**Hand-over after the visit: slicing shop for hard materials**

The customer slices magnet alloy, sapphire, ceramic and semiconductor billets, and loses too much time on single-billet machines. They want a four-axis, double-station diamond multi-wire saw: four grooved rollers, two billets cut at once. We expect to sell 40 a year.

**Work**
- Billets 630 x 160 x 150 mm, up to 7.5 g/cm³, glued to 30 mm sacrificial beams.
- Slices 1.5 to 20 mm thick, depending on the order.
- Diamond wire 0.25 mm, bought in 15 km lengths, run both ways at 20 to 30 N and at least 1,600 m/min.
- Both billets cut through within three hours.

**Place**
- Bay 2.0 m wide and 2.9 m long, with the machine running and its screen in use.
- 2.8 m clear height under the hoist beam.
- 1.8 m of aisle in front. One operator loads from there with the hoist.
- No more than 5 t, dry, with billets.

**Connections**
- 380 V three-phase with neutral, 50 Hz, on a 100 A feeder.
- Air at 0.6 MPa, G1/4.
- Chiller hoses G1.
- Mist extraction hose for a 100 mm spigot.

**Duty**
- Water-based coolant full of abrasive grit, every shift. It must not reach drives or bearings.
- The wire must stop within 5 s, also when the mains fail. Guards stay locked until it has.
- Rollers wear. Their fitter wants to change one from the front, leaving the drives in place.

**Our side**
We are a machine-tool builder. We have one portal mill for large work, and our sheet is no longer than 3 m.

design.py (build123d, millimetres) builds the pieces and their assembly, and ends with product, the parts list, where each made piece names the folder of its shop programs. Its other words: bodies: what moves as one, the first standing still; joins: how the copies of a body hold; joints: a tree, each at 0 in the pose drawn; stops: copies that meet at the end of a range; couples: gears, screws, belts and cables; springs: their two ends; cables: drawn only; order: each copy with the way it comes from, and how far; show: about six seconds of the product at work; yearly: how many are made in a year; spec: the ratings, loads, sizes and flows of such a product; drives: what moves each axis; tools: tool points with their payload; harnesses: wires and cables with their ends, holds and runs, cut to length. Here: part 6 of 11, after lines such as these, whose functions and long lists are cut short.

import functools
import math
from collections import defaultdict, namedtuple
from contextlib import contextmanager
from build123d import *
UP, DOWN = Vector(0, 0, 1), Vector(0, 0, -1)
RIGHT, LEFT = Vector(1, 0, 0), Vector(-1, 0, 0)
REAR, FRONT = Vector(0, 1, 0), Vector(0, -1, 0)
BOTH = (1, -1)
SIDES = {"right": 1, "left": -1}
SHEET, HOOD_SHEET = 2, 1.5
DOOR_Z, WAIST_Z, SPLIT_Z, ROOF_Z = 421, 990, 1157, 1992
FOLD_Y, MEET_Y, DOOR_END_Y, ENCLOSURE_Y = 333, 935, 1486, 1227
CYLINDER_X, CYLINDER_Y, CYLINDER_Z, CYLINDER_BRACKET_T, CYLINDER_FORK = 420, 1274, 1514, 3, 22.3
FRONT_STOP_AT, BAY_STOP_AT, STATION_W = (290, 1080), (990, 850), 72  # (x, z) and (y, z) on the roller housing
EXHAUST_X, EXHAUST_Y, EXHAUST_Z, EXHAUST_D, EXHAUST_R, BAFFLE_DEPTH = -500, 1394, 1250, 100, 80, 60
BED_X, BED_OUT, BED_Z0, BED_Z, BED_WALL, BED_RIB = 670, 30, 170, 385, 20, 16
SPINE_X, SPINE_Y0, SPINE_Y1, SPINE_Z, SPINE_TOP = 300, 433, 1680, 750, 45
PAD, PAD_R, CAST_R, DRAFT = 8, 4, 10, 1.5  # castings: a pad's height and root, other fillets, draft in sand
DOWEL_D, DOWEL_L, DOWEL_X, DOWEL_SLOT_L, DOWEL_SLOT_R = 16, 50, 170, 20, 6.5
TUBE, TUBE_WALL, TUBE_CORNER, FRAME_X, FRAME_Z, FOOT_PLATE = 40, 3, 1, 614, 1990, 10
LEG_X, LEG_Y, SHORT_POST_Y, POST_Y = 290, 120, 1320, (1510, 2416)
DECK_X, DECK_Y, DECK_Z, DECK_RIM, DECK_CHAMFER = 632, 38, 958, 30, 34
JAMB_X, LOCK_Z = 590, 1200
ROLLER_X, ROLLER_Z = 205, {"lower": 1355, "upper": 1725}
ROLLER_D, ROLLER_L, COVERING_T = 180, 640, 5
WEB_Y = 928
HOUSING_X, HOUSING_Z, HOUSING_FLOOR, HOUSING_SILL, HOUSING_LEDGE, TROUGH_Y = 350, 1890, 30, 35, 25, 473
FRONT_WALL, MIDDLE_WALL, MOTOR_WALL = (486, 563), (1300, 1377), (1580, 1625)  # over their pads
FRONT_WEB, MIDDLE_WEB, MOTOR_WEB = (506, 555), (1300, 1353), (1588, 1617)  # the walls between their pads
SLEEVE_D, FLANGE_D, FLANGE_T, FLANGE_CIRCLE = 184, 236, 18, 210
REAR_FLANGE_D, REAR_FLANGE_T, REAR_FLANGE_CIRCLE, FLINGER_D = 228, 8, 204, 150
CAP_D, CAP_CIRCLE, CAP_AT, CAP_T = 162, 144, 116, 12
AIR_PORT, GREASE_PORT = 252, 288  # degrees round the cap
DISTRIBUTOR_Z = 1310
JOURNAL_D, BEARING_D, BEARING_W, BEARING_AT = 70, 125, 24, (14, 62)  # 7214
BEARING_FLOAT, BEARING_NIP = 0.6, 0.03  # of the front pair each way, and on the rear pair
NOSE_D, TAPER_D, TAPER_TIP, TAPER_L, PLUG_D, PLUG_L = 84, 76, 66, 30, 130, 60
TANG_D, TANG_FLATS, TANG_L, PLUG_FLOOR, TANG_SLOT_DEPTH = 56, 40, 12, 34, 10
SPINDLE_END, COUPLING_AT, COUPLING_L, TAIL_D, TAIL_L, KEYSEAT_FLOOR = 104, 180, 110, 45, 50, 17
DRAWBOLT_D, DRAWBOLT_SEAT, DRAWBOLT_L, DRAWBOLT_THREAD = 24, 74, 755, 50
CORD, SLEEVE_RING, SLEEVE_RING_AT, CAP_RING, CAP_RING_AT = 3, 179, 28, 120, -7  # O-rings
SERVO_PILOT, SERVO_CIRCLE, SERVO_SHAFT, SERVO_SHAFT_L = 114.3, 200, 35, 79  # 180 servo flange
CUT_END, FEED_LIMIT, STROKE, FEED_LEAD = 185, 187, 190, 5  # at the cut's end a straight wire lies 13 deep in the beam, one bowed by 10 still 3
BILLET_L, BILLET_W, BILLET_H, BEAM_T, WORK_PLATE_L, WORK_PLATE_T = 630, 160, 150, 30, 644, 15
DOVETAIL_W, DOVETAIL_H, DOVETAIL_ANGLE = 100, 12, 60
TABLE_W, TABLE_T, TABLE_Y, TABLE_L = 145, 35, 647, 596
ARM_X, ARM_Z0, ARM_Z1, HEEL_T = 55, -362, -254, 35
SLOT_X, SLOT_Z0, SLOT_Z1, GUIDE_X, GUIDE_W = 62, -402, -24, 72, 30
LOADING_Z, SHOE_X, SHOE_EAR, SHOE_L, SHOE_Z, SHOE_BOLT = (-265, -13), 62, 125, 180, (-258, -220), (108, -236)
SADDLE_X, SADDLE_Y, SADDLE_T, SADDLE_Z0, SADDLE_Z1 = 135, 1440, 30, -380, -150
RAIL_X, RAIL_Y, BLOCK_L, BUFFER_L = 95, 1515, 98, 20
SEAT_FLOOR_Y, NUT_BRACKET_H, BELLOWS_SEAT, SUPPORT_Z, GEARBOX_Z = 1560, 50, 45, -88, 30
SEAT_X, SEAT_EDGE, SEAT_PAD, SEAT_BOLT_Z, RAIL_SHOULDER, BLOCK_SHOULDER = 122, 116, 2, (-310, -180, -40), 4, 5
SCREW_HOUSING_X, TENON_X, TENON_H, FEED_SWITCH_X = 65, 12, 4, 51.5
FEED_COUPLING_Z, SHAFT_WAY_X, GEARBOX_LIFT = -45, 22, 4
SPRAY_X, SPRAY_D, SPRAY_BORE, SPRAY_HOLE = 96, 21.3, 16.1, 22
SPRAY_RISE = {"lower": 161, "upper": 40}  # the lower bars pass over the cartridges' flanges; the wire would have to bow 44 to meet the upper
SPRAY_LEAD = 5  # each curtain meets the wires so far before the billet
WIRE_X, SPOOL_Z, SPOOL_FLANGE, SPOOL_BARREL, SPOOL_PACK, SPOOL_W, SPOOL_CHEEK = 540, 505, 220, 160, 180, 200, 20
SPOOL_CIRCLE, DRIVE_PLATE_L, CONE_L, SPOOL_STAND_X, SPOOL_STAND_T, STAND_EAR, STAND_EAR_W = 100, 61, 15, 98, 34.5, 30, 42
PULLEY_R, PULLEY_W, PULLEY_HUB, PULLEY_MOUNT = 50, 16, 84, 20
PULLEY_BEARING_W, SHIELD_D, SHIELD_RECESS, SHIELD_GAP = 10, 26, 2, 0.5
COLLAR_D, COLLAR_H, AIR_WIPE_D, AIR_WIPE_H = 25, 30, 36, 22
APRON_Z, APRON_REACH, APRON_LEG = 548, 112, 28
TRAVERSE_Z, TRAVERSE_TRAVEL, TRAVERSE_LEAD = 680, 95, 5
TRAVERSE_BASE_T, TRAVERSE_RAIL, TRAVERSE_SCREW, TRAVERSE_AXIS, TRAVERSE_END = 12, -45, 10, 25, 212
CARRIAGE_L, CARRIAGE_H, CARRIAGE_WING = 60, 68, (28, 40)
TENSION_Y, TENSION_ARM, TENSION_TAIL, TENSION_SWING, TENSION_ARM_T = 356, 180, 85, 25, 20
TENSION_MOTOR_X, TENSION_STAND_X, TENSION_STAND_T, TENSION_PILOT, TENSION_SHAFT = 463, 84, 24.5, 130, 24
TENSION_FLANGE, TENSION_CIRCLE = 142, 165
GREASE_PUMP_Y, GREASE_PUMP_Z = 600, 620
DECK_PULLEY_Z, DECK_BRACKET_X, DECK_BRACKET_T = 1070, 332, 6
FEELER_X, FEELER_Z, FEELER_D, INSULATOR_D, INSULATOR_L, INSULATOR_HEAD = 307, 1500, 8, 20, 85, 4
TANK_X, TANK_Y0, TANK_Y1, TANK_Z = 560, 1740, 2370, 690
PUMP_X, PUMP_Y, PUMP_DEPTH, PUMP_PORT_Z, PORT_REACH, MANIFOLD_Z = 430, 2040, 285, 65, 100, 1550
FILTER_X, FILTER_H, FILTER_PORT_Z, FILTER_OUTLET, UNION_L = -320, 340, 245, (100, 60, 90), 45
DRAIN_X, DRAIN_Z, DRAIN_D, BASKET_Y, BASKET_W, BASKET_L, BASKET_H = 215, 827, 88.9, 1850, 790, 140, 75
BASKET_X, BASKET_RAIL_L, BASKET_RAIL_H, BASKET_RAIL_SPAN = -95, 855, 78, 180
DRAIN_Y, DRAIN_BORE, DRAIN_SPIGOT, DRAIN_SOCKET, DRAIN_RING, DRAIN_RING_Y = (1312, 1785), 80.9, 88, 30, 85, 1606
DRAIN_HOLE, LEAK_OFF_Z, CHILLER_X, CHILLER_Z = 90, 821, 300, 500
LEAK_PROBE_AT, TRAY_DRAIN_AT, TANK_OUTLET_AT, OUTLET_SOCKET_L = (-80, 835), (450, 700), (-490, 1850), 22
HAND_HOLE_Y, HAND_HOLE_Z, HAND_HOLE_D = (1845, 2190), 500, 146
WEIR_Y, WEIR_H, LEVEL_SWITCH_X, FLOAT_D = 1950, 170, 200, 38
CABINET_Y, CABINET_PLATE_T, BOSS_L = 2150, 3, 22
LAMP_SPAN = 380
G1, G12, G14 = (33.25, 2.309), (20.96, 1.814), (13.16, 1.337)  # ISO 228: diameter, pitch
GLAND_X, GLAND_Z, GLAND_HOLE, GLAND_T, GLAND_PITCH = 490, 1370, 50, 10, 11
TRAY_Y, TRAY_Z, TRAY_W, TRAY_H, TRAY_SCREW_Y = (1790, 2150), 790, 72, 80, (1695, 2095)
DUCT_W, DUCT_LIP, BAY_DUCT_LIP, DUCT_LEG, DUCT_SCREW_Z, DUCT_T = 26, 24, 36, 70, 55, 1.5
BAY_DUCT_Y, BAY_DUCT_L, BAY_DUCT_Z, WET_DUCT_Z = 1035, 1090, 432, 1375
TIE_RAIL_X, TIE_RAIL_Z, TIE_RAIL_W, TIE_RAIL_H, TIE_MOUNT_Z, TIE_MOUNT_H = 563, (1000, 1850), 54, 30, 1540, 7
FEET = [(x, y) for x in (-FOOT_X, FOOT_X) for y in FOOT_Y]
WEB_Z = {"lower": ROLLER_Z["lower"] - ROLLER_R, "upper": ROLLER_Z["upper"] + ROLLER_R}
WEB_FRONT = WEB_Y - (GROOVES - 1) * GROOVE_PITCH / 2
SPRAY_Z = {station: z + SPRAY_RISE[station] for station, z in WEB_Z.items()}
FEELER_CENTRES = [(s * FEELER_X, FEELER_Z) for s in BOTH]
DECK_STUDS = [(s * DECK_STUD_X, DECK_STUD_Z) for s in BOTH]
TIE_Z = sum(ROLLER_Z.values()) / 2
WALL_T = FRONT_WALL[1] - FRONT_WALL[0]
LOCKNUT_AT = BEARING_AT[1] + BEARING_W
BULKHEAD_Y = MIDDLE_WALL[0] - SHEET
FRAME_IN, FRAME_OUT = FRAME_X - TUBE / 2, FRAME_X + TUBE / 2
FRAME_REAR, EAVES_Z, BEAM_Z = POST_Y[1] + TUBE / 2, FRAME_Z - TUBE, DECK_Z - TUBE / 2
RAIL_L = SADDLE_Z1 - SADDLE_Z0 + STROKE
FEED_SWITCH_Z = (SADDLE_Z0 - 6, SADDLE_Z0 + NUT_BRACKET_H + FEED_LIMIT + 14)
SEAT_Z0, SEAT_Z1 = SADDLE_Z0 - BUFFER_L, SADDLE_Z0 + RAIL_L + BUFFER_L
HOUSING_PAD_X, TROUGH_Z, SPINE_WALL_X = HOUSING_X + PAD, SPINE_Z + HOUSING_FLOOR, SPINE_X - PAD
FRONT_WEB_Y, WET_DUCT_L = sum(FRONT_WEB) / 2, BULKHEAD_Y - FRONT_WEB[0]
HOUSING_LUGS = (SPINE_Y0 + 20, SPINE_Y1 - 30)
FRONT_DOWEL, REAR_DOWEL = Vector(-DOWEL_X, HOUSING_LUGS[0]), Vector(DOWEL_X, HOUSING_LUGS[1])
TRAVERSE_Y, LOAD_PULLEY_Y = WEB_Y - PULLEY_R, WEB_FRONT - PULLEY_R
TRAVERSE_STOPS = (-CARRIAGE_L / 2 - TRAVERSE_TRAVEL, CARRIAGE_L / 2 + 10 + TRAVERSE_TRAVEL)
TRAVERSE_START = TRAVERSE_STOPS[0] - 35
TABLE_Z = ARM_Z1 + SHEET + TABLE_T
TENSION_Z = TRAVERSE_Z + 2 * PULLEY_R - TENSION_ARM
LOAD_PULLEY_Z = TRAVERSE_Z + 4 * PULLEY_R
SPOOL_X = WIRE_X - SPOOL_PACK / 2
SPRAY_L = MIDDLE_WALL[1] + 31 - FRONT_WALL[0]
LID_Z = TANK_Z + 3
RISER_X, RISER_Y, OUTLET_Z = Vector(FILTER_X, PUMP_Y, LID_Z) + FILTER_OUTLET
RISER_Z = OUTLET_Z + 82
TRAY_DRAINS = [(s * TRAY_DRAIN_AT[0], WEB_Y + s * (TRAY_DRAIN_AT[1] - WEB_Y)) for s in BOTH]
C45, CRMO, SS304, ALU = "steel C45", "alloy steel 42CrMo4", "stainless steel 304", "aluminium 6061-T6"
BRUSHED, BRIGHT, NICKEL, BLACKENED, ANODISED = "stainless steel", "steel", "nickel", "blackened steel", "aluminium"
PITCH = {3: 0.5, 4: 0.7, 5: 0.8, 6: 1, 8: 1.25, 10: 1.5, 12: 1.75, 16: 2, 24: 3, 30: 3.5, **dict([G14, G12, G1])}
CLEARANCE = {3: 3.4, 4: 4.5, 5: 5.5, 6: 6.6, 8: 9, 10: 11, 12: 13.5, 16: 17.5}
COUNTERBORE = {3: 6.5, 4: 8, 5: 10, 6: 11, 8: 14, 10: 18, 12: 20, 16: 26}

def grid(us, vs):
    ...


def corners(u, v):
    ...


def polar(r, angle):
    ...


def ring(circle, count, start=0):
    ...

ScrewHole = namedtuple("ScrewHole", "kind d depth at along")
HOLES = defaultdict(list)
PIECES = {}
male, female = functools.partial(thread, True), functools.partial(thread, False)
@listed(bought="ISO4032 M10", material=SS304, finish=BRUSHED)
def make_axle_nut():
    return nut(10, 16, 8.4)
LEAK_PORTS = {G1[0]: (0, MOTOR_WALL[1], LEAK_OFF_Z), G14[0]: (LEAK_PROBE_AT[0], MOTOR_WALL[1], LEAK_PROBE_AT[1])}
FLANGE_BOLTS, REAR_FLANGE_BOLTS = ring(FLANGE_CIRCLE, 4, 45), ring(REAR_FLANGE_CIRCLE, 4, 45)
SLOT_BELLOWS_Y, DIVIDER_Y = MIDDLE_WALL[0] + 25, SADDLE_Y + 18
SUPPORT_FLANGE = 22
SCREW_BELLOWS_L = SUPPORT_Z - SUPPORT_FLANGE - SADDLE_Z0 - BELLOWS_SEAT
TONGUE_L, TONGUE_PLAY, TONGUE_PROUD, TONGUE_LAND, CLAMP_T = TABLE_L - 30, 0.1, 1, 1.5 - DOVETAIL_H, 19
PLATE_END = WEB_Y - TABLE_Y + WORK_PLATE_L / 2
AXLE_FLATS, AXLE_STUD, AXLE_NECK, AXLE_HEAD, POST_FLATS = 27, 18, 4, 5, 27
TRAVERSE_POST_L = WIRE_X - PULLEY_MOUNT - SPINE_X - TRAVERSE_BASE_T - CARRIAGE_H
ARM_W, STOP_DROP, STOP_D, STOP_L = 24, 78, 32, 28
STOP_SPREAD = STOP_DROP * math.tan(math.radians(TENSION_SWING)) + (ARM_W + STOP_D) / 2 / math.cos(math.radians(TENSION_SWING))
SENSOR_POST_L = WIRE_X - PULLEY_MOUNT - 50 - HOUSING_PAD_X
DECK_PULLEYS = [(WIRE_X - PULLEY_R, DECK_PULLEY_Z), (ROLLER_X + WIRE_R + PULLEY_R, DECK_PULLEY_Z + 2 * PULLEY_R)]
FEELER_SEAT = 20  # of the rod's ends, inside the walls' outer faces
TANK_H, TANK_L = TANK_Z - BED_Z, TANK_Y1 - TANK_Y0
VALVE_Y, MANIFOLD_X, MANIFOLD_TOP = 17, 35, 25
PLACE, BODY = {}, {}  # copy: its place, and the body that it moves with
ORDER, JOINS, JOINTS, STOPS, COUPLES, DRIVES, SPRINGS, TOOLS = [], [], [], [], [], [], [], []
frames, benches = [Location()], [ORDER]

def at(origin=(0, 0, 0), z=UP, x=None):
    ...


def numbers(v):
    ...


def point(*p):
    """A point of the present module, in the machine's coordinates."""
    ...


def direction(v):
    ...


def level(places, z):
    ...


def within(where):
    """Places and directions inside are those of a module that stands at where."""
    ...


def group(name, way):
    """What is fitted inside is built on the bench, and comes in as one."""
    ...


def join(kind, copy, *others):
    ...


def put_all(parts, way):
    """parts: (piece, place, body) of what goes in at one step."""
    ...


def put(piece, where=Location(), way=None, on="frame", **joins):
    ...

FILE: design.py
def hole(copy, kind, d, depth, start, along, declare=False):
    piece = copy.rpartition("-")[0]
    local = Plane(PLACE[copy].inverse() * frames[-1] * at(start, along))
    new = ScrewHole(kind, d, round(depth, 2), tuple(numbers(local.origin)), tuple(numbers(local.z_dir)))
    if new not in HOLES[piece]:
        HOLES[piece].append(new)
        if kind == "tap" and (declare or "bought" in PIECES[piece]):
            PIECES[piece]["threads"] = [*PIECES[piece].get("threads", []), female(d, new.at, tuple(numbers(local.origin + local.z_dir * depth)))]


CAP, BUTTON, COUNTERSUNK = ("Cap screw", "ISO4762"), ("Button screw", "ISO7380"), ("Countersunk screw", "ISO10642")


def screws(d, length, points, out, grip, through, into, sink=0, head=CAP, then=(), tapped_through=0, fit=CLEARANCE):
    """Stainless screws that enter at points, heads toward out and sunk by sink, through grip of metal, into a copy.

    then: their further way out, where it isn't straight. tapped_through: the thickness of a copy whose thread goes right through.
    """
    piece = f"{head[0]} M{d}x{length}"
    PIECES[piece] = {"bought": f"{head[1]} M{d}x{length}", "material": SS304, "finish": BRUSHED}
    heads, body = [Vector(p) - out * sink for p in points], BODY[into]
    for seat in heads:
        for copy in through:
            hole(copy, "drill", fit[d], grip, seat, -out)
            if sink:
                hole(copy, "counterbore", COUNTERBORE[d], sink, seat + out * sink, -out)
        if head is COUNTERSUNK:
            hole(through[0], "countersink", round(2.24 * d, 2), 0.62 * d, seat, -out)
        hole(into, "tap", d, tapped_through or length - grip + math.ceil(1.5 * PITCH[d]), seat - out * grip, -out)
    clear = out * (length + sink + 2)
    return put_all([(piece, at(seat, out), body) for seat in heads], [clear, *then] if then else clear)


def screw_in(piece, where, into, d, length, sheet=None):
    """A piece with a stud of its own toward -z. sheet: the thickness of what it goes right through."""
    seat = Plane(where)
    hole(into, "tap", d, sheet or length + math.ceil(1.5 * PITCH[d]), seat.origin, -seat.z_dir, declare=True)
    return put(piece, where, seat.z_dir * (length + 2), BODY[into])


def joint(name, kind, origin, axis, span=None, on="frame", stops=(), **more):
    """The moving body has the joint's name. stops: the two copies that meet at each end of span."""
    JOINTS.append({"name": name, "type": kind, "on": on, "moves": name, "at": numbers(point(origin)), "axis": numbers(direction(axis)),
                   **({"range": list(span)} if span else {}), **more})
    STOPS.extend({"joint": name, "at": end, "between": list(pair)} for end, pair in zip(span or (), stops))


def drive(name, by, rated, peak, speed, brake=False):
    DRIVES.append({"joint": name, "by": list(by), "rated": rated, "peak": peak, "speed": speed, "brake": brake})


def motor(kind, where, turns, way, shaft_at=None):
    return put_all([(f"{kind} motor case", where, "frame"), (f"{kind} motor shaft", shaft_at or where, turns)], way)


# ---------------------------------------------------------------- bed, housing, frame, deck

BED, HOUSING, DECK, BULKHEAD, CABINET = "Bed-1", "Roller housing-1", "Deck-1", "Bulkhead-1", "Cabinet-1"
FRAME = {}  # (member, side or place): its copy
TRAY, FEELER_SCREW, DOOR_GUARD = {}, {}, {}  # side: its cable tray, and the screw on its feeler's lug; (door, side): its switch or lock
REAR_BOSSES = grid((6 - FRAME_X, FRAME_X - 6), (560, 880))


def fit_base():
    put("Bed")
    for k, (x, y) in enumerate(FEET, 1):
        with group(f"foot {k}", DOWN * 100):
            put("Levelling foot", at((x, y, 0)))
            put("Foot nut", at((x, y, BED_Z0), DOWN), UP * 110)
    for x, y, _ in (FRONT_DOWEL, REAR_DOWEL):
        hole(BED, "ream", DOWEL_D, DOWEL_L / 2 + 2, (x, y, SPINE_Z), DOWN)
        put("Housing dowel", at((x, y, SPINE_Z - DOWEL_L / 2)), UP * 40, press=BED)
    put("Roller housing", way=UP * 50)
    hole(HOUSING, "ream", DOWEL_D, HOUSING_FLOOR, FRONT_DOWEL + UP * TROUGH_Z, DOWN)
    screws(16, 55, level(grid((-274, 0, 274), HOUSING_LUGS), TROUGH_Z), UP, HOUSING_FLOOR - 3, [HOUSING], BED, sink=3)


def fit_frame():
    base, feet = BED_Z + FOOT_PLATE, []
    crossing = {"front": (LEG_Y, BEAM_Z, "side beam"), "top": (SHORT_POST_Y, FRAME_Z - TUBE / 2, "top rail"),
                "top rear": (POST_Y[1], FRAME_Z - TUBE / 2, "top rail"), "rear": (POST_Y[1], BEAM_Z, "rear post"),
                "cabinet": (CABINET_Y + 30, BEAM_Z, "waist rail")}

    def side_frame(s):
        x = s * FRAME_X
        post = FRAME["post", s] = put("Frame post", at((x, POST_Y[0], base), UP, RIGHT * s))
        rail = FRAME["waist rail", s] = put("Frame waist rail", at((x, POST_Y[0] + TUBE / 2, BEAM_Z), REAR), REAR * 20, weld=post)
        rear = FRAME["rear post", s] = put("Frame post", at((x, POST_Y[1], base), UP, RIGHT * s), REAR * 20, weld=rail)
        beam = FRAME["side beam", s] = put("Frame side beam", at((x, LEG_Y - TUBE / 2, BEAM_Z), REAR), FRONT * 20, weld=post)
        short = FRAME["short post", s] = put("Frame short post", at((x, SHORT_POST_Y, DECK_Z), UP, RIGHT * s), RIGHT * 60, weld=beam)
        FRAME["top rail", s] = put("Frame top rail", at((x, SHORT_POST_Y - TUBE / 2, FRAME_Z - TUBE / 2), REAR), UP * 20, weld=[short, post, rear])

    with group("frame", UP * 1600):
        side_frame(1)
        for name, (y, z, member) in crossing.items():
            FRAME["cross beam", name] = put("Frame cross beam", at((-FRAME_IN, y, z), RIGHT), LEFT * 20, weld=FRAME[member, 1])
        with group("left side frame", LEFT * 20):
            side_frame(-1)
        for name, (y, z, member) in crossing.items():
            join("weld", FRAME["cross beam", name], FRAME[member, -1])
        for s in BOTH:
            FRAME["leg", s] = put("Frame leg", at((s * LEG_X, LEG_Y, base), UP, RIGHT * s), FRONT * 60, weld=FRAME["cross beam", "front"])
            for member, x, y in (("leg", LEG_X, LEG_Y), ("post", FRAME_X, POST_Y[0]), ("rear post", FRAME_X, POST_Y[1])):
                feet.append(put("Frame foot", at((s * x, y, BED_Z), UP, LEFT * s), DOWN * 20, weld=FRAME[member, s]))
        for x, z in REAR_BOSSES:
            FRAME["boss", (x, z)] = put("Panel boss", at((x, FRAME_REAR, z), REAR), REAR * 20, weld=FRAME["rear post", 1 if x > 0 else -1])
    for foot in feet:
        with within(PLACE[foot]):
            screws(10, 25, [(45, 0, FOOT_PLATE)], UP, FOOT_PLATE, [foot], BED)
    for s in BOTH:
        tray = TRAY[s] = put("Cable tray" if s > 0 else "Left cable tray", at((s * FRAME_IN, TRAY_Y[0], TRAY_Z), FRONT), LEFT * s * 20)
        screws(6, 10, [(s * (FRAME_IN - SHEET), y, BEAM_Z) for y in TRAY_SCREW_Y], LEFT * s, SHEET, [tray], FRAME["waist rail", s], head=BUTTON)


def fit_deck():
    with group("deck", UP * 1100):
        put("Deck", at((0, 0, DECK_Z), DOWN, LEFT))
        for s, (x, z) in zip(BOTH, DECK_STUDS):
            put("Wire collar", at((s * WIRE_X, WEB_Y + s * (WEB_FRONT - WEB_Y), DECK_Z + SHEET)), UP * 40, weld=DECK)
            put("Deck stud", at((x, DECK_Y, z), FRONT), FRONT * 20, weld=DECK)
    with group("bulkhead", UP * 1100):
        put("Bulkhead", at((0, MIDDLE_WALL[0], 0), FRONT))
        for s in BOTH:
            put("Jamb", at((s * JAMB_X, ENCLOSURE_Y + SHEET, (WAIST_Z + FRAME_Z) / 2), UP * s, RIGHT * s), FRONT * 20, weld=BULKHEAD)
            put("Cylinder bracket", at((s * CYLINDER_X, CYLINDER_Y, CYLINDER_Z + CYLINDER_BRACKET_T)), FRONT * 80, weld=BULKHEAD)
        put("Exhaust baffle", at((EXHAUST_X, BULKHEAD_Y - BAFFLE_DEPTH, EXHAUST_Z), FRONT), FRONT * 80, weld=BULKHEAD)
    for side, s in SIDES.items():
        put(f"{side.capitalize()} line gland", at((s * GLAND_X, BULKHEAD_Y, GLAND_Z), FRONT), FRONT * 30, snap=BULKHEAD)
        screws(6, 10, [(s * FRAME_X, BULKHEAD_Y, z) for z in (1020, 1470)], FRONT, SHEET, [BULKHEAD], FRAME["short post", s])
        screws(5, 12, [(s * (GUIDE_X + 16), BULKHEAD_Y, DECK_Z + 70)], FRONT, SHEET, [BULKHEAD], HOUSING, head=BUTTON)


def fit_exhaust():
    with within(at((EXHAUST_X, MIDDLE_WALL[0], EXHAUST_Z), REAR)):  # bedded in sealant
        bend = put("Exhaust bend", way=[UP * 42, RIGHT * 300])
        screws(5, 8, [(0, e * (EXHAUST_D / 2 + 10), 3) for e in BOTH], UP, 3, [bend], BULKHEAD, head=BUTTON)


# ---------------------------------------------------------------- rollers

ROLLERS = {f"{height} {side} roller": (s * ROLLER_X, z) for height, z in ROLLER_Z.items() for side, s in SIDES.items()}


def fit_spindle(roller, end):
    front = end == "Front"
    spindle = put(f"{end} spindle", on=roller)
    put("Flinger", way=UP * 270, on=roller, press=spindle)
    shell = put("Cartridge sleeve" if front else "Rear sleeve", way=UP * 270)
    put("Sleeve o ring", at((0, 0, SLEEVE_RING_AT)), "opened")
    with within(at((0, 0, BEARING_FLOAT * front))):
        for z in BEARING_AT:
            where = at((0, 0, z))
            inner, _ = put_all([("Spindle bearing inner", where, roller), ("Spindle bearing outer", where, "frame")], UP * 250)
            join("press", inner, spindle)
            if z == BEARING_AT[0]:
                put("Inner spacer", at((0, 0, z + BEARING_W)), UP * 250, roller)
                put("Outer spacer", at((0, 0, z + BEARING_W)), UP * 250)
        put("Spindle locknut", at((0, 0, LOCKNUT_AT)), UP * 200, roller)
    return shell


def fasten_cap(cap, shell, angles):
    screws(6, 16, level([polar(CAP_CIRCLE / 2, a) for a in angles], CAP_AT + CAP_T), UP, CAP_T - 6.5, [cap], shell, sink=6.5)
    for angle in (AIR_PORT, GREASE_PORT):
        screw_in("Port elbow", at((*polar(CAP_CIRCLE / 2, angle), CAP_AT + CAP_T)), cap, 6, 6, CAP_T)


def fit_front_cartridge(roller):
    with group(f"{roller} front cartridge", UP * 450):
        shell = fit_spindle(roller, "Front")
    screws(10, 25, level(FLANGE_BOLTS, WALL_T + FLANGE_T), UP, FLANGE_T - 10.5, [shell], HOUSING, sink=10.5)
    put("Drawbolt", at((0, 0, DRAWBOLT_SEAT)), UP * (DRAWBOLT_L + 60), roller)
    screw_in("Bearing sensor", at((0, FLANGE_CIRCLE / 2, WALL_T + FLANGE_T)), shell, 6, 8)
    with group(f"{roller} front cap", UP * 180):
        cap = put("Front cap", at((0, 0, CAP_AT)))
        put("Cap o ring", at((0, 0, CAP_AT + CAP_RING_AT)), "opened")
    fasten_cap(cap, shell, [a for a in range(0, 360, 36) if a not in (AIR_PORT, GREASE_PORT)])


def fit_rear_cartridges():
    """From the side between the walls, then back into the middle wall."""
    for roller, (x, z) in ROLLERS.items():
        with within(at((x, MIDDLE_WALL[0], z), REAR)):
            with group(f"{roller} rear cartridge", [DOWN * 320, LEFT * math.copysign(600, x)]):
                shell = fit_spindle(roller, "Rear")
                fasten_cap(put("Rear cap", at((0, 0, CAP_AT)), UP * 180), shell, (36, 144, 216, 324))
            screws(8, 20, level(REAR_FLANGE_BOLTS, -REAR_FLANGE_T), DOWN, REAR_FLANGE_T, [shell], HOUSING, head=COUNTERSUNK)


def fit_rollers():
    for s in BOTH:
        bar = put("Tie bar", at((s * ROLLER_X, FRONT_WALL[1], TIE_Z), REAR), [RIGHT * s * 200 + UP * 20, FRONT * 1400])
        screws(16, 75, [(s * ROLLER_X, FRONT_WALL[0], TIE_Z)], FRONT, WALL_T - 30, [HOUSING], bar, sink=30)
        screws(16, 75, [(s * ROLLER_X, MIDDLE_WALL[1], TIE_Z)], REAR, WALL_T + SHEET - 32, [HOUSING, BULKHEAD], bar, sink=32)
    for k, (roller, (x, z)) in enumerate(ROLLERS.items(), 1):
        out = RIGHT * math.copysign(1, x)
        slung = [REAR * 400] if z > TIE_Z else [out * 35 + FRONT * 85, out * 600]  # up, or out under the wet duct
        with within(at((x, WEB_Y, z), FRONT)), group(roller, [UP * (TAPER_L + TANG_L + 1.5), *slung]):
            core = put("Roller core", on=roller)
            for s in BOTH:
                put("Roller plug", at((0, 0, s * ROLLER_L / 2), UP * s), UP * s * (PLUG_L + 10), roller, press=core)
            put("Roller covering", way="poured", on=roller, overmould=core)
        with within(at((x, FRONT_WALL[1], z), FRONT)):
            fit_front_cartridge(roller)
        with within(at((x, MIDDLE_WALL[0], z), REAR)):
            spindle, wall = f"Rear spindle-{k}", MOTOR_WALL[1] - MIDDLE_WALL[0]
            put("Spindle key", at((KEYSEAT_FLOOR, 0, COUPLING_AT + TAIL_L / 2), RIGHT), RIGHT * 12, roller)
            coupling = put("Roller coupling", at((0, 0, COUPLING_AT)), UP * 150, roller, clamp=spindle)
            face = (0, 0, wall)
            case, shaft = motor("Main", at(face, DOWN, FRONT * math.copysign(1, x)), roller, UP * 200, at(face, DOWN, RIGHT))
            screws(12, 35, level(ring(SERVO_CIRCLE, 4, 45), wall + 18), UP, 18, [case], HOUSING)
            join("clamp", coupling, shaft)
        joint(roller, "hinge", (x, WEB_Y, z), FRONT)
        drive(roller, (case, shaft), 17.5, 52, 19200)
    for (web, to_caps), s in grid(((FRONT_WEB, FRONT), (MIDDLE_WEB, REAR)), BOTH):
        with within(at((s * HOUSING_PAD_X, sum(web) / 2, DISTRIBUTOR_Z), RIGHT * s, to_caps)):
            screws(6, 40, [(0, 35 * e, 30) for e in BOTH], UP, 30, [put("Distributor", way=UP * 40)], HOUSING)
    for s in BOTH:
        screw_in("Tie mount", at((s * HOUSING_X, sum(MIDDLE_WEB) / 2, TIE_MOUNT_Z), RIGHT * s), HOUSING, 5, 8)


# ---------------------------------------------------------------- feeds

def fit_limit_switch(where, mount):
    with within(where):
        screws(3, 20, [(0, 0, 16)], UP, 14, [put("Limit switch", way=UP * 400)], mount, sink=2)


def fit_feed(station):
    feed, screw_body = f"{station} feed", f"{station} feed screw"
    rail_middle, block_z = SADDLE_Z0 + RAIL_L / 2, (SADDLE_Z0 + BLOCK_L / 2, SADDLE_Z1 - BLOCK_L / 2)
    bellows_z = SADDLE_Z0 + BELLOWS_SEAT

    def on_axis(z):
        return at((0, RAIL_Y, z))

    def round_axis(circle, z):
        return [(x, RAIL_Y + y, z) for x, y in ring(circle, 4, 45)]

    def stretches(copy, y, lower, upper):
        ends = [[body, numbers(point(0, y, z))] for body, z in (lower, upper)]
        SPRINGS.append({"copy": copy, "from": ends[0], "to": ends[1]})

    with group(f"{station} feed unit", UP * 1200):
        seat, blocks = put("Feed seat", on_axis(0)), {}
        for s in BOTH:
            rail = put("Feed rail", at((s * RAIL_X, RAIL_Y, rail_middle), FRONT), FRONT * 60)
            screws(8, 30, [(s * RAIL_X, RAIL_Y - 26, rail_middle + 80 * k) for k in range(-2, 3)], FRONT, 14, [rail], seat, sink=12)
            for z in block_z:
                blocks[s, z] = put("Feed block", at((s * RAIL_X, RAIL_Y, z), FRONT), UP * (RAIL_L + 30), feed)
            buffers = []
            for z in (SEAT_Z0 + BUFFER_L / 2, SEAT_Z1 - BUFFER_L / 2):
                buffers.append(put("Feed buffer", at((s * RAIL_X, RAIL_Y, z), FRONT), FRONT * 60))
                screws(6, 30, [(s * RAIL_X, RAIL_Y - 38, z)], FRONT, 20, buffers[-1:], seat, sink=18)
        for z, lead_way in zip(FEED_SWITCH_Z, (UP, DOWN)):  # they see the nut bracket
            fit_limit_switch(at((FEED_SWITCH_X, SEAT_FLOOR_Y + SEAT_PAD, z), FRONT, lead_way), seat)
        with group(f"{station} screw set", FRONT * 120):
            screw, ball_nut = put_all([("Feed screw", on_axis(0), screw_body), ("Feed nut", on_axis(SADDLE_Z0), feed)], None)
            bracket = put("Nut bracket", on_axis(SADDLE_Z0), UP * 400, feed)
            screws(8, 25, round_axis(65, SADDLE_Z0 - 12), DOWN, 12, [ball_nut], bracket)
            stretches(put("Screw bellows", on_axis(bellows_z), UP * 350), RAIL_Y, (feed, bellows_z), ("frame", bellows_z + SCREW_BELLOWS_L))
            with group(f"{station} screw housing", UP * 110):
                housing = put("Screw housing", on_axis(SUPPORT_Z))
                support, inner = put_all([("Feed support", on_axis(SUPPORT_Z), "frame"), ("Feed support inner", on_axis(SUPPORT_Z), screw_body)], DOWN * 50)
                screws(6, 25, round_axis(70, SUPPORT_Z - SUPPORT_FLANGE), DOWN, SUPPORT_FLANGE - 8, [support], housing, sink=8)
            join("press", inner, screw)
            coupling = put("Feed coupling", on_axis(FEED_COUPLING_Z), UP * 90, screw_body, clamp=screw)
        screws(8, 25, [(x, MOTOR_WALL[0], z) for x, z in grid((-53, 53), (SUPPORT_Z + 18, GEARBOX_Z - 35))], REAR, 11, [seat], housing, sink=9)
        saddle = put("Saddle", at((0, SADDLE_Y + SADDLE_T, 0), FRONT), FRONT * 20, feed)
        for (s, z), guide in blocks.items():
            screws(8, 30, [(s * RAIL_X + u, SADDLE_Y, z + v) for u, v in corners(20, 20)], FRONT, SADDLE_T - 9, [saddle], guide, sink=9)
        screws(8, 35, [(u, SADDLE_Y, SADDLE_Z0 + 23 + v) for u, v in corners(36, 11)], FRONT, SADDLE_T - 9, [saddle], bracket, sink=9)
        with within(at((0, DIVIDER_Y, SADDLE_Z1))):
            screws(5, 35, [(22 * s, 0, 25) for s in BOTH], UP, 25, [put("Grease divider", way=UP * 40, on=feed)], saddle)
    wall_t = MOTOR_WALL[1] - MOTOR_WALL[0]
    screws(12, 60, [(x, MOTOR_WALL[1], z) for x, z in grid((-45, 45), SEAT_BOLT_Z)], REAR, wall_t, [HOUSING], seat)
    arm = put("Table arm", at((0, SADDLE_Y, 0)), [UP * 122, FRONT * 1500], feed)
    heel = [(x, SADDLE_Y - HEEL_T - 6, z) for x, z in grid((-32, 32), (SADDLE_Z1 - 72, SADDLE_Z1 - 28))]
    screws(12, 60, heel, FRONT, HEEL_T, [arm], saddle, sink=6, tapped_through=SADDLE_T)
    y, past_arm = SLOT_BELLOWS_Y, [FRONT * 90, RIGHT * 150, UP * 1300]
    for s in BOTH:
        put("Slot wiper", at((0, y + 10 * s, 0), FRONT * s), [UP * 125, LEFT * s * 20, FRONT * 60], feed, glue=arm)
    for piece, on_arm, on_wall, out in (("Upper slot bellows", ARM_Z1, SLOT_Z1, UP), ("Lower slot bellows", ARM_Z0, SLOT_Z0, DOWN)):
        cover = put(piece, at((0, y, min(on_arm, on_wall))), FRONT * 50)
        stretches(cover, y, *sorted([(feed, on_arm), ("frame", on_wall)], key=lambda end: end[1]))
        sheets = [cover, BULKHEAD] if WEB_Z[station] + on_wall > DECK_Z else [cover]
        screws(5, 12, [(0, BULKHEAD_Y - SHEET, on_wall + 12 * out.Z)], FRONT, SHEET * len(sheets), sheets, HOUSING, head=BUTTON, then=past_arm)
        screws(5, 12, [(0, y - 20, on_arm + SHEET * out.Z)], out, SHEET, [cover], arm, head=BUTTON, then=past_arm)
    tray = put("Catch tray", at((0, TABLE_Y, ARM_Z1), DOWN, LEFT), [RIGHT * 470, FRONT * 1400], feed)
    with within(at((0, TABLE_Y, TABLE_Z))):
        table = put("Table", way=UP * 60, on=feed)
        screws(8, 30, level(grid((-25, 25), (80, 490)), -DOVETAIL_H), UP, TABLE_T - DOVETAIL_H - 9 + SHEET, [table, tray], arm, sink=9)
        y = (TONGUE_L + TABLE_L) / 2
        stop = put("Plate stop", at((0, y, -DOVETAIL_H)), UP * 20, feed)
        screws(6, 16, [(20 * s, y, -1) for s in BOTH], UP, 4.5, [stop], table, sink=6.5)
        TOOLS.append({"on": table, "at": numbers(point(0, WEB_Y - TABLE_Y, WORK_PLATE_T + BEAM_T + BILLET_H / 2)), "payload_kg": 115})

    joint(feed, "slide", (0, RAIL_Y, rail_middle), UP, (0, STROKE), stops=[(blocks[-1, z], buffer) for z, buffer in zip(block_z, buffers)])
    joint(screw_body, "hinge", (0, RAIL_Y, SUPPORT_Z), DOWN)
    COUPLES.append({"follows": screw_body, "drive": feed, "ratio": 360 / FEED_LEAD, "between": [screw, ball_nut], "unit": True})


def fit_feed_motors():
    """The upper one lifts straight off. The lower one, with its coupling's shell off, rises out of its pilot and leaves by the motor wall's window."""
    ways = {"lower": (GEARBOX_LIFT, REAR * 400), "upper": (90, None)}
    for k, (station, (lift, shell_way)) in enumerate(ways.items(), 1):
        screw_body, coupling = f"{station} feed screw", f"Feed coupling-{k}"
        with within(at((0, RAIL_Y, WEB_Z[station]))):
            fit_shell = functools.partial(put, "Coupling shell", at((0, 0, FEED_COUPLING_Z)), shell_way or UP * 90, screw_body)
            shell = None if shell_way else fit_shell()
            case, shaft = motor("Feed", at((0, 0, GEARBOX_Z)), screw_body, [UP * lift, REAR * 400])
            spots = level(ring(100, 4, 45), GEARBOX_Z + 10)
            for pair, then in ((spots[2:], [FRONT * 40, DOWN * 60, RIGHT * 800]), (spots[:2], [REAR * 400])):
                screws(6, 20, pair, UP, 10, [case], f"Screw housing-{k}", then=then if shell_way else ())
            for half in (coupling, shell or fit_shell()):
                join("clamp", half, shaft)
        drive(f"{station} feed", (case, shaft), 8000, 16000, 6, brake=True)  # 1.27 N m at 40:1 on a lead of 5 would give 52 kN; the amplifier limits the thrust to what the screw bears


def fit_work(station, table):
    feed, middle = f"{station} feed", WEB_Y - TABLE_Y
    with within(at((0, FRONT_WALL[0], WEB_Z[station]))):
        screws(10, 40, [(s * SHOE_BOLT[0], -20, SHOE_BOLT[1]) for s in BOTH], FRONT, 20, [put("Loading shoe", way=FRONT * 100)], HOUSING)
    clear = TABLE_Y + PLATE_END - FRONT_WALL[0] + 90  # there it hangs from the hoist, 20 behind the open hood
    with within(PLACE[table]):
        with group(f"{station} work", [FRONT * clear, UP * 70, LEFT * 950]):
            work_plate = put("Work plate", on=feed)
            put("Weld handle", at((0, middle - WORK_PLATE_L / 2, WORK_PLATE_T / 2), FRONT), FRONT * 20, feed, weld=work_plate)
            beam = put("Beam", at((0, middle, WORK_PLATE_T)), UP * 20, feed, glue=work_plate)
            put("Billet", at((0, middle, WORK_PLATE_T + BEAM_T)), UP * 20, feed, glue=beam)
        over_shoe = [UP * 60, FRONT * 300]
        clamp = put("Plate clamp", way=[FRONT * 100, *over_shoe], on=feed)
        screws(10, 40, [(0, -CLAMP_T, -23)], FRONT, CLAMP_T, [clamp], table, then=[FRONT * 75, *over_shoe])


# ---------------------------------------------------------------- wire units

def fit_pulley(name, where, mount, way=UP * 20, sheet=None):
    """sheet: the mount's thickness, where the axle's hole goes right through. Behind a thin one stands a nut."""
    carrier, foot, thin = BODY[mount], DOWN * PULLEY_MOUNT, sheet and sheet < AXLE_STUD
    with within(where):
        with group(name, way):
            hub, seat = put("Pulley hub", on=name), at((0, 0, -PULLEY_BEARING_W / 2))
            put("Pulley rim", way=UP * 20, on=name, glue=hub)
            _, outer = put_all([("Pulley bearing inner", seat, carrier), ("Pulley bearing outer", seat, name)], UP * 20)
            join("press", outer, hub)
            put("Pulley axle", at(foot), UP * 50, carrier)
            put("Pulley shield", at(foot), DOWN * 40, carrier)
        if thin:
            hole(mount, "drill", CLEARANCE[10], sheet, foot, DOWN)
            put("Axle nut", at(foot + DOWN * sheet, DOWN), DOWN * 100, carrier)
        else:
            hole(mount, "tap", 10, sheet or AXLE_STUD + 3, foot, DOWN, declare=True)
        joint(name, "hinge", (0, 0, 0), UP, on=carrier)


def fit_tension(side):
    name, arm_z = f"{side} tension arm", WIRE_X - PULLEY_MOUNT - TENSION_ARM_T - TENSION_MOTOR_X
    face = arm_z + TENSION_ARM_T
    with within(at((TENSION_MOTOR_X, TENSION_Y, TENSION_Z), RIGHT)):
        with group(f"{side} tension motor", [REAR * 24, UP * 70, RIGHT * 300, UP * 450]):
            stand = put("Tension stand")
            pins = [put("Stop pin", at((s * STOP_SPREAD, -STOP_DROP, 3)), UP * 60, press=stand) for s in (-1, 1)]
            buffers = [put("Stop buffer", at((s * STOP_SPREAD, -STOP_DROP, TENSION_STAND_T)), UP * 40, glue=pin) for s, pin in zip((-1, 1), pins)]
            for s in BOTH:
                hole(stand, "ream", DOWEL_D, TENSION_STAND_T, (s * STOP_SPREAD, -STOP_DROP, 0), UP)
            case, shaft = motor("Tension", Location(), name, DOWN * 70)
            screws(10, 30, level(ring(TENSION_CIRCLE, 4, 45), -12), DOWN, 12, [case], stand, tapped_through=TENSION_STAND_T)
        screws(12, 50, [((TENSION_STAND_X + 24) * s, BED_Z + STAND_EAR - TENSION_Z, TENSION_STAND_T / 2) for s in BOTH], REAR, STAND_EAR, [stand], BED)
        with group(name, UP * 25):
            arm = put("Tension arm", at((0, 0, arm_z)), on=name, clamp=shaft)
            weight = put("Counterweight", at((0, -TENSION_TAIL, face)), UP * 10, name)
            screws(8, 35, [(0, -TENSION_TAIL, face + 32)], UP, 23, [weight], arm, sink=9, tapped_through=TENSION_ARM_T)
            fit_pulley(f"{side} tension pulley", at((0, TENSION_ARM, face + PULLEY_MOUNT)), arm, sheet=TENSION_ARM_T)
        screws(6, 40, [(26, 22, arm_z + TENSION_ARM_T / 2)], REAR, 23, [arm], arm, tapped_through=21)
        joint(name, "hinge", (0, 0, 0), UP, (-TENSION_SWING, TENSION_SWING), stops=[(arm, buffer) for buffer in buffers])
    drive(name, (case, shaft), 21, 63, 600)

def fit_traverse(side):
    name, screw_body = f"{side} traverse", f"{side} traverse screw"

    def on_axis(x, way=RIGHT):
        return at((x, TRAVERSE_SCREW, TRAVERSE_AXIS), way)

    with within(at((SPINE_X + TRAVERSE_BASE_T, TRAVERSE_Y, TRAVERSE_Z), RIGHT)):
        base = put("Traverse base", at((0, 0, -TRAVERSE_BASE_T)), UP * 400)
        screws(6, 20, level(grid((-100, 180), (-68, 35)), 0), UP, TRAVERSE_BASE_T - 6.5, [base], BED, sink=6.5)
        track = at((0, TRAVERSE_RAIL, 0), UP, REAR)
        screws(4, 20, [(60 * k, TRAVERSE_RAIL, 15) for k in range(-2, 3)], UP, 10, [put("Traverse rail", track, UP * 400)], base, sink=5, tapped_through=TRAVERSE_BASE_T)
        guide = put("Traverse block", track, [RIGHT * 180, UP * 400], name)
        with group(f"{side} traverse screw set", UP * 400):
            screw, ball_nut = put_all([("Traverse screw", on_axis(0), screw_body), ("Traverse nut", on_axis(CARRIAGE_L / 2), name)], None)
            carriage = put("Carriage", way=LEFT * 200, on=name)
            with within(on_axis(CARRIAGE_L / 2)):
                screws(4, 16, level(ring(38, 4, 45), 10), UP, 5.5, [ball_nut], carriage, sink=4.5)
            supports = {}
            for s, stop in zip((-1, 1), TRAVERSE_STOPS):
                x = stop + 12.5 * s
                parts = [("Traverse support", at((x, TRAVERSE_SCREW, 0)), "frame"), ("Traverse support inner", on_axis(x), screw_body)]
                supports[x], inner = put_all(parts, RIGHT * s * 60)
                join("press", inner, screw)
            coupling = put("Traverse coupling", on_axis(TRAVERSE_STOPS[1] + 39), RIGHT * 20, screw_body, clamp=screw)
        for x, support in supports.items():
            screws(5, 40, [(x, TRAVERSE_SCREW + 23 * s, 33) for s in BOTH], UP, 30, [support], base, sink=3)
        screws(4, 12, [(u, TRAVERSE_RAIL + v, 40) for u, v in corners(13, 13)], UP, 7.5, [carriage], guide, sink=4.5)
        with group(f"{side} traverse motor", [RIGHT * 30, UP * 400]), within(on_axis(TRAVERSE_END)):
            motor_plate = put("Traverse motor plate")
            case, shaft = motor("Traverse", at((0, 0, 8), DOWN, LEFT), screw_body, UP * 30)
            screws(3, 12, level(ring(46, 2, 45), 13), UP, 5, [case], motor_plate)
        screws(5, 20, [(TRAVERSE_END + 8, TRAVERSE_SCREW + 18 * s, -TRAVERSE_BASE_T / 2) for s in BOTH], RIGHT, 8, [motor_plate], base, then=[RIGHT * 120, UP * 400])
        join("clamp", coupling, shaft)
        for s in BOTH:  # they see the block
            fit_limit_switch(at((s * (TRAVERSE_TRAVEL + 38), TRAVERSE_RAIL - 24, 0), UP, RIGHT * s), base)
        post = screw_in("Traverse post", at((0, 0, CARRIAGE_H)), carriage, 12, 18)
        ends = list(supports.values())
        joint(name, "slide", (0, TRAVERSE_RAIL, 15), RIGHT, (-TRAVERSE_TRAVEL, TRAVERSE_TRAVEL), stops=[(carriage, ends[0]), (ball_nut, ends[1])])
        joint(screw_body, "hinge", (0, TRAVERSE_SCREW, TRAVERSE_AXIS), LEFT)
        fit_pulley(f"{side} traverse pulley", at((0, 0, CARRIAGE_H + TRAVERSE_POST_L + PULLEY_MOUNT)), post)
    apron = put("Traverse apron", at((SPINE_WALL_X, TRAVERSE_Y, APRON_Z), FRONT), [RIGHT * 60 + DOWN * 60, RIGHT * 400])
    spots = [(SPINE_WALL_X + DUCT_T, TRAVERSE_Y + y, APRON_Z - 18) for y in (TRAVERSE_START + 40, TRAVERSE_END - 40)]
    screws(5, 12, spots, RIGHT, DUCT_T, [apron], BED, head=BUTTON)
    COUPLES.append({"follows": screw_body, "drive": name, "ratio": 360 / TRAVERSE_LEAD, "between": [screw, ball_nut], "unit": True})
    drive(name, (case, shaft), 300, 900, 250)


def fit_spool(side):
    name, flange_z = f"{side} spool", -DRIVE_PLATE_L - 4
    with within(at((SPOOL_X, WEB_Y + SPOOL_W / 2 + SPOOL_CHEEK, SPOOL_Z), FRONT)):
        with group(f"{side} spool drive", RIGHT * 400):
            stand = put("Spool stand", at((0, 0, flange_z)))
            case, shaft = motor("Spool", at((0, 0, flange_z)), name, DOWN * 90)
            screws(12, 35, level(ring(SERVO_CIRCLE, 4, 45), flange_z - 18), DOWN, 18, [case], stand, tapped_through=SPOOL_STAND_T)
            drive_plate = put("Drive plate", way=UP * 90, on=name)
            put("Shaft washer", at((0, 0, CONE_L)), UP * 10, name)
            screws(16, 35, [(0, 0, CONE_L + 5)], UP, 6, [], shaft)
        screws(12, 50, [((SPOOL_STAND_X + 24) * s, BED_Z + STAND_EAR - SPOOL_Z, flange_z + SPOOL_STAND_T / 2) for s in BOTH], REAR, STAND_EAR, [stand], BED)
        with group(name, [UP * 40, RIGHT * 400]):
            spool = put("Spool", on=name)
            put("Wire pack", at((0, 0, SPOOL_CHEEK)), "wound", name, linked=spool)
        screws(10, 30, level(ring(SPOOL_CIRCLE, 4, 45), CONE_L), UP, CONE_L, [spool], drive_plate, then=[UP * 230, RIGHT * 400], tapped_through=22)
        joint(name, "hinge", (0, 0, flange_z), UP)
    drive(name, (case, shaft), 17.5, 52, 21600)


def fit_guide_pulleys(side):
    with within(at((HOUSING_PAD_X, LOAD_PULLEY_Y, LOAD_PULLEY_Z), RIGHT)):
        post = put("Sensor post", way=UP * 350)
        screws(8, 25, level(ring(58, 3, 90), 12), UP, 12, [post], HOUSING)
        cell = screw_in("Load cell", at((0, 0, SENSOR_POST_L)), post, 16, 20)
        fit_pulley(f"{side} load pulley", at((0, 0, WIRE_X - HOUSING_PAD_X)), cell, [UP * 25, FRONT * 60, UP * 300])
    foot = Vector(DECK_BRACKET_X, WEB_FRONT + PULLEY_MOUNT, DECK_Z + SHEET)
    put("Air wipe", at((WIRE_X, WEB_FRONT, foot.Z + COLLAR_H), UP, RIGHT * SIDES[side]), [UP * 35, REAR * 100, RIGHT * 400], clamp=f"Wire collar-{[*SIDES].index(side) + 1}")
    with group(f"{side} deck pulleys", [UP * 35, REAR * 100, RIGHT * 400]):
        bracket = put("Deck bracket", at(foot, FRONT))
        for name, (x, z) in zip(("deck", "web"), DECK_PULLEYS):
            fit_pulley(f"{side} {name} pulley", at((x, WEB_FRONT, z), FRONT), bracket, sheet=DECK_BRACKET_T)
    screws(8, 25, [foot + (0, y, DECK_BRACKET_T) for y in (44, 68)], UP, DECK_BRACKET_T + SHEET, [bracket, DECK], HOUSING)


def fit_stop_station(where):
    with within(where):
        screws(5, 12, [(0, e * (STATION_W / 2 + 8), 4) for e in BOTH], UP, 4, [put("Stop station", way=UP * 350)], HOUSING, head=BUTTON)


def fit_grease_pump():
    with within(at((SPINE_X, GREASE_PUMP_Y, GREASE_PUMP_Z), RIGHT)):
        screws(6, 16, [(55 * s, 0, 5) for s in BOTH], UP, 5, [put("Grease pump", way=UP * 400)], BED)


def fit_feelers():
    for x, z in FEELER_CENTRES:
        front, rear = Vector(x, FRONT_WALL[0], z), Vector(x, MIDDLE_WALL[1], z)
        insulator = put("Feeler insulator", at(rear, REAR), REAR * (INSULATOR_L + 5), press=HOUSING)
        rod = put("Feeler rod", at(rear + FRONT * FEELER_SEAT, FRONT), front - rear)
        put("Feeler insulator", at(front, FRONT), FRONT * (INSULATOR_L + 5), press=HOUSING)
        FEELER_SCREW[math.copysign(1, x)], = screws(4, 30, [rear + REAR * INSULATOR_HEAD], REAR, INSULATOR_HEAD + FEELER_SEAT, [insulator], rod)  # clamps the lead's lug


def fit_bay_ducts():
    for s in BOTH:
        channel = put("Bay duct", at((s * SPINE_WALL_X, BAY_DUCT_Y, BAY_DUCT_Z), REAR * s), [RIGHT * s * 100, FRONT * 1700])
        spots = [(s * (SPINE_WALL_X + DUCT_T), BAY_DUCT_Y + e * BAY_DUCT_L * 0.3, BAY_DUCT_Z + DUCT_SCREW_Z) for e in BOTH]
        screws(5, 12, spots, RIGHT * s, DUCT_T, [channel], BED, head=BUTTON)


def fit_wet_ducts():
    z = WET_DUCT_Z + DUCT_SCREW_Z
    for s in BOTH:
        channel = put("Wet duct", at((s * HOUSING_X, BULKHEAD_Y - WET_DUCT_L / 2, WET_DUCT_Z), REAR * s), [RIGHT * s * 10, FRONT * 1400])
        screws(5, 12, [(s * (HOUSING_X + DUCT_T), FRONT_WEB_Y, z)], RIGHT * s, DUCT_T, [channel], HOUSING, head=BUTTON)
        screws(4, 6, [(s * (HOUSING_X + DUCT_W / 2), BULKHEAD_Y - DUCT_T, z)], FRONT, DUCT_T, [channel], BULKHEAD, head=BUTTON, then=[RIGHT * s * 40, FRONT * 1400])


def fit_lamp():
    with within(at((0, FRONT_WEB_Y, HOUSING_Z))):
        screws(5, 12, [(s * LAMP_SPAN / 2, 0, 4) for s in BOTH], UP, 4, [put("Work lamp", way=UP * 120)], HOUSING, head=BUTTON)


def wire_unit(s):
    """The left unit is the right one turned half round about the middle of the web."""
    return at((0, WEB_Y, 0), UP, RIGHT * s) * Pos(0, -WEB_Y, 0)


# ---------------------------------------------------------------- coolant

def fit_tank():
    with group("tank", [UP * 25, REAR * 800]):
        tank = put("Tank", at((0, TANK_Y0, BED_Z), RIGHT))
        ends = []
        for s, piece in zip(BOTH, ("Tank end", "Tank drain end")):
            ends.append(put(piece, at((s * (TANK_X - 1) - 1, TANK_Y0, BED_Z), RIGHT), RIGHT * s * 50, weld=tank))
            put("Chiller socket", at((s * CHILLER_X, TANK_Y1, CHILLER_Z), REAR), REAR * 20, weld=tank)
        put("Tank weir", at((0, WEIR_Y, BED_Z + SHEET), RIGHT), UP * TANK_H, weld=[tank, *ends])
        put("Outlet socket", at((*TANK_OUTLET_AT, BED_Z), DOWN), DOWN * 20, weld=tank)
        for y in HAND_HOLE_Y:
            put("Hand hole", at((-TANK_X, y, HAND_HOLE_Z), LEFT), LEFT * 50, weld=ends[1])
    put("Tank drain", at((*TANK_OUTLET_AT, BED_Z - OUTLET_SOCKET_L), DOWN, LEFT), DOWN * 30)
    for s in BOTH:
        screws(8, 16, [(s * (TANK_X + 16), TANK_Y0 + TANK_L / 2, BED_Z + SHEET)], UP, SHEET, [tank], BED, then=[RIGHT * s * 300])
    with group("tank lid", REAR * 800):
        lid, end = put("Tank lid", at((0, TANK_Y0, TANK_Z))), BASKET_X + BASKET_W / 2
        rails = [put("Basket rail", at((end - BASKET_RAIL_L / 2, BASKET_Y + s * BASKET_RAIL_SPAN / 2, LID_Z), RIGHT * s), UP * 20, weld=lid) for s in BOTH]
        put("Basket stop", at((end, BASKET_Y, LID_Z), RIGHT), UP * 100, weld=[lid, *rails])
    screws(5, 8, level(grid((-400, 400), (TANK_Y0 + 14, TANK_Y1 - 14)), LID_Z), UP, LID_Z - TANK_Z, [lid], tank, head=BUTTON)


def fit_basket():
    with within(at((BASKET_X, BASKET_Y, LID_Z + BASKET_RAIL_H))), group("basket", LEFT * 1000):
        basket = put("Chip basket", at(z=RIGHT), rests=["Basket rail-1", "Basket rail-2"])
        for s in BOTH:
            end = put("Basket end", at((s * BASKET_W / 2, 0, 0), LEFT * s), RIGHT * s * 20, weld=basket)
        put("Weld handle", at((-BASKET_W / 2, 0, -BASKET_H / 2), LEFT), LEFT * 20, weld=end)


def fit_pump():
    lid = "Tank lid-1"
    with group("pump", UP * 1600):
        pump = put("Pump", at((PUMP_X, PUMP_Y, LID_Z)))
        put("Hose union", at((PUMP_X - PORT_REACH, PUMP_Y, LID_Z + PUMP_PORT_Z), LEFT), LEFT * 30)
    with group("filter", UP * 1600):
        bag_filter = put("Filter", at((FILTER_X, PUMP_Y, LID_Z)))
        put("Hose union", at((FILTER_X + PORT_REACH, PUMP_Y, LID_Z + FILTER_PORT_Z), RIGHT), RIGHT * 30)
        put("Pressure gauge", at((FILTER_X, PUMP_Y, LID_Z + FILTER_H)), UP * 20)
        with within(at((RISER_X, RISER_Y, 0))):
            put("Flow switch", at((0, 0, OUTLET_Z), UP, LEFT), UP * 30)
            put("Riser", at((0, 0, RISER_Z)), UP * 30)
            put("Manifold", at((0, 0, MANIFOLD_Z)), UP * 30)
            for s in BOTH:
                put_all([("Spray valve", at((s * MANIFOLD_X, e * VALVE_Y, MANIFOLD_Z), RIGHT * s), "frame") for e in BOTH], RIGHT * s * 20)
    for copy, x in ((pump, PUMP_X), (bag_filter, FILTER_X)):
        screws(6, 20, [(x + u, PUMP_Y + v, LID_Z + 12) for u, v in ring(162, 3, 90)], UP, 12, [copy], lid, then=[UP * 450, RIGHT * 2 * x])
    with within(at((LEVEL_SWITCH_X, PUMP_Y, LID_Z))):
        screws(5, 8, [(30 * s, 0, 4) for s in BOTH], UP, 4, [put("Level switch", way=UP * 1600)], lid, head=BUTTON)


def fit_drains():
    put("Hose tail", at((0, MOTOR_WALL[1], LEAK_OFF_Z), REAR), REAR * 20)
    put("Leak probe", at(LEAK_PORTS[G14[0]], REAR), REAR * 70)
    for x, y in TRAY_DRAINS:  # for the shop's waste line
        put("Hose tail", at((x, y, BED_Z - PAD - BED_WALL), DOWN), DOWN * 220)
    for side, s in SIDES.items():
        with group(f"{side} drain", REAR * 340):
            put("Drain pipe", at((s * DRAIN_X, DRAIN_Y[0], DRAIN_Z), REAR), glue=HOUSING)
            put("Drain o ring", at((s * DRAIN_X, DRAIN_RING_Y, DRAIN_Z), REAR), "opened")


def fit_spray_bars():
    for station, z in SPRAY_Z.items():
        aim, plugs = math.degrees(math.atan2(SPRAY_X - BILLET_W / 2 - SPRAY_LEAD, SPRAY_RISE[station])), {}
        for side, s in SIDES.items():
            with group(f"{station} {side} spray bar", FRONT * (SPRAY_L + 100)):
                where = at((s * SPRAY_X, FRONT_WALL[0], z), REAR) * Rot(0, 0, s * aim)
                bar = put("Spray bar", where)
                plugs[s] = put("Spray plug", where, FRONT * 30, weld=bar)
            outlet, clear = (RIGHT * s, 100) if station == "upper" else (DOWN, 290)
            put("Spray elbow", at((s * SPRAY_X, FRONT_WALL[0] + SPRAY_L - 12, z), REAR, outlet), [REAR * 12.5, outlet * clear, RIGHT * s * 700])
        bracket = put("Spray bracket", at((0, FRONT_WALL[0], z), FRONT), FRONT * 100)
        for s, plug in plugs.items():
            screws(6, 16, [(s * SPRAY_X, FRONT_WALL[0] - 3, z)], FRONT, 3, [bracket], plug)
        screws(6, 16, [(0, FRONT_WALL[0] - 3, z)], FRONT, 3, [bracket], HOUSING)
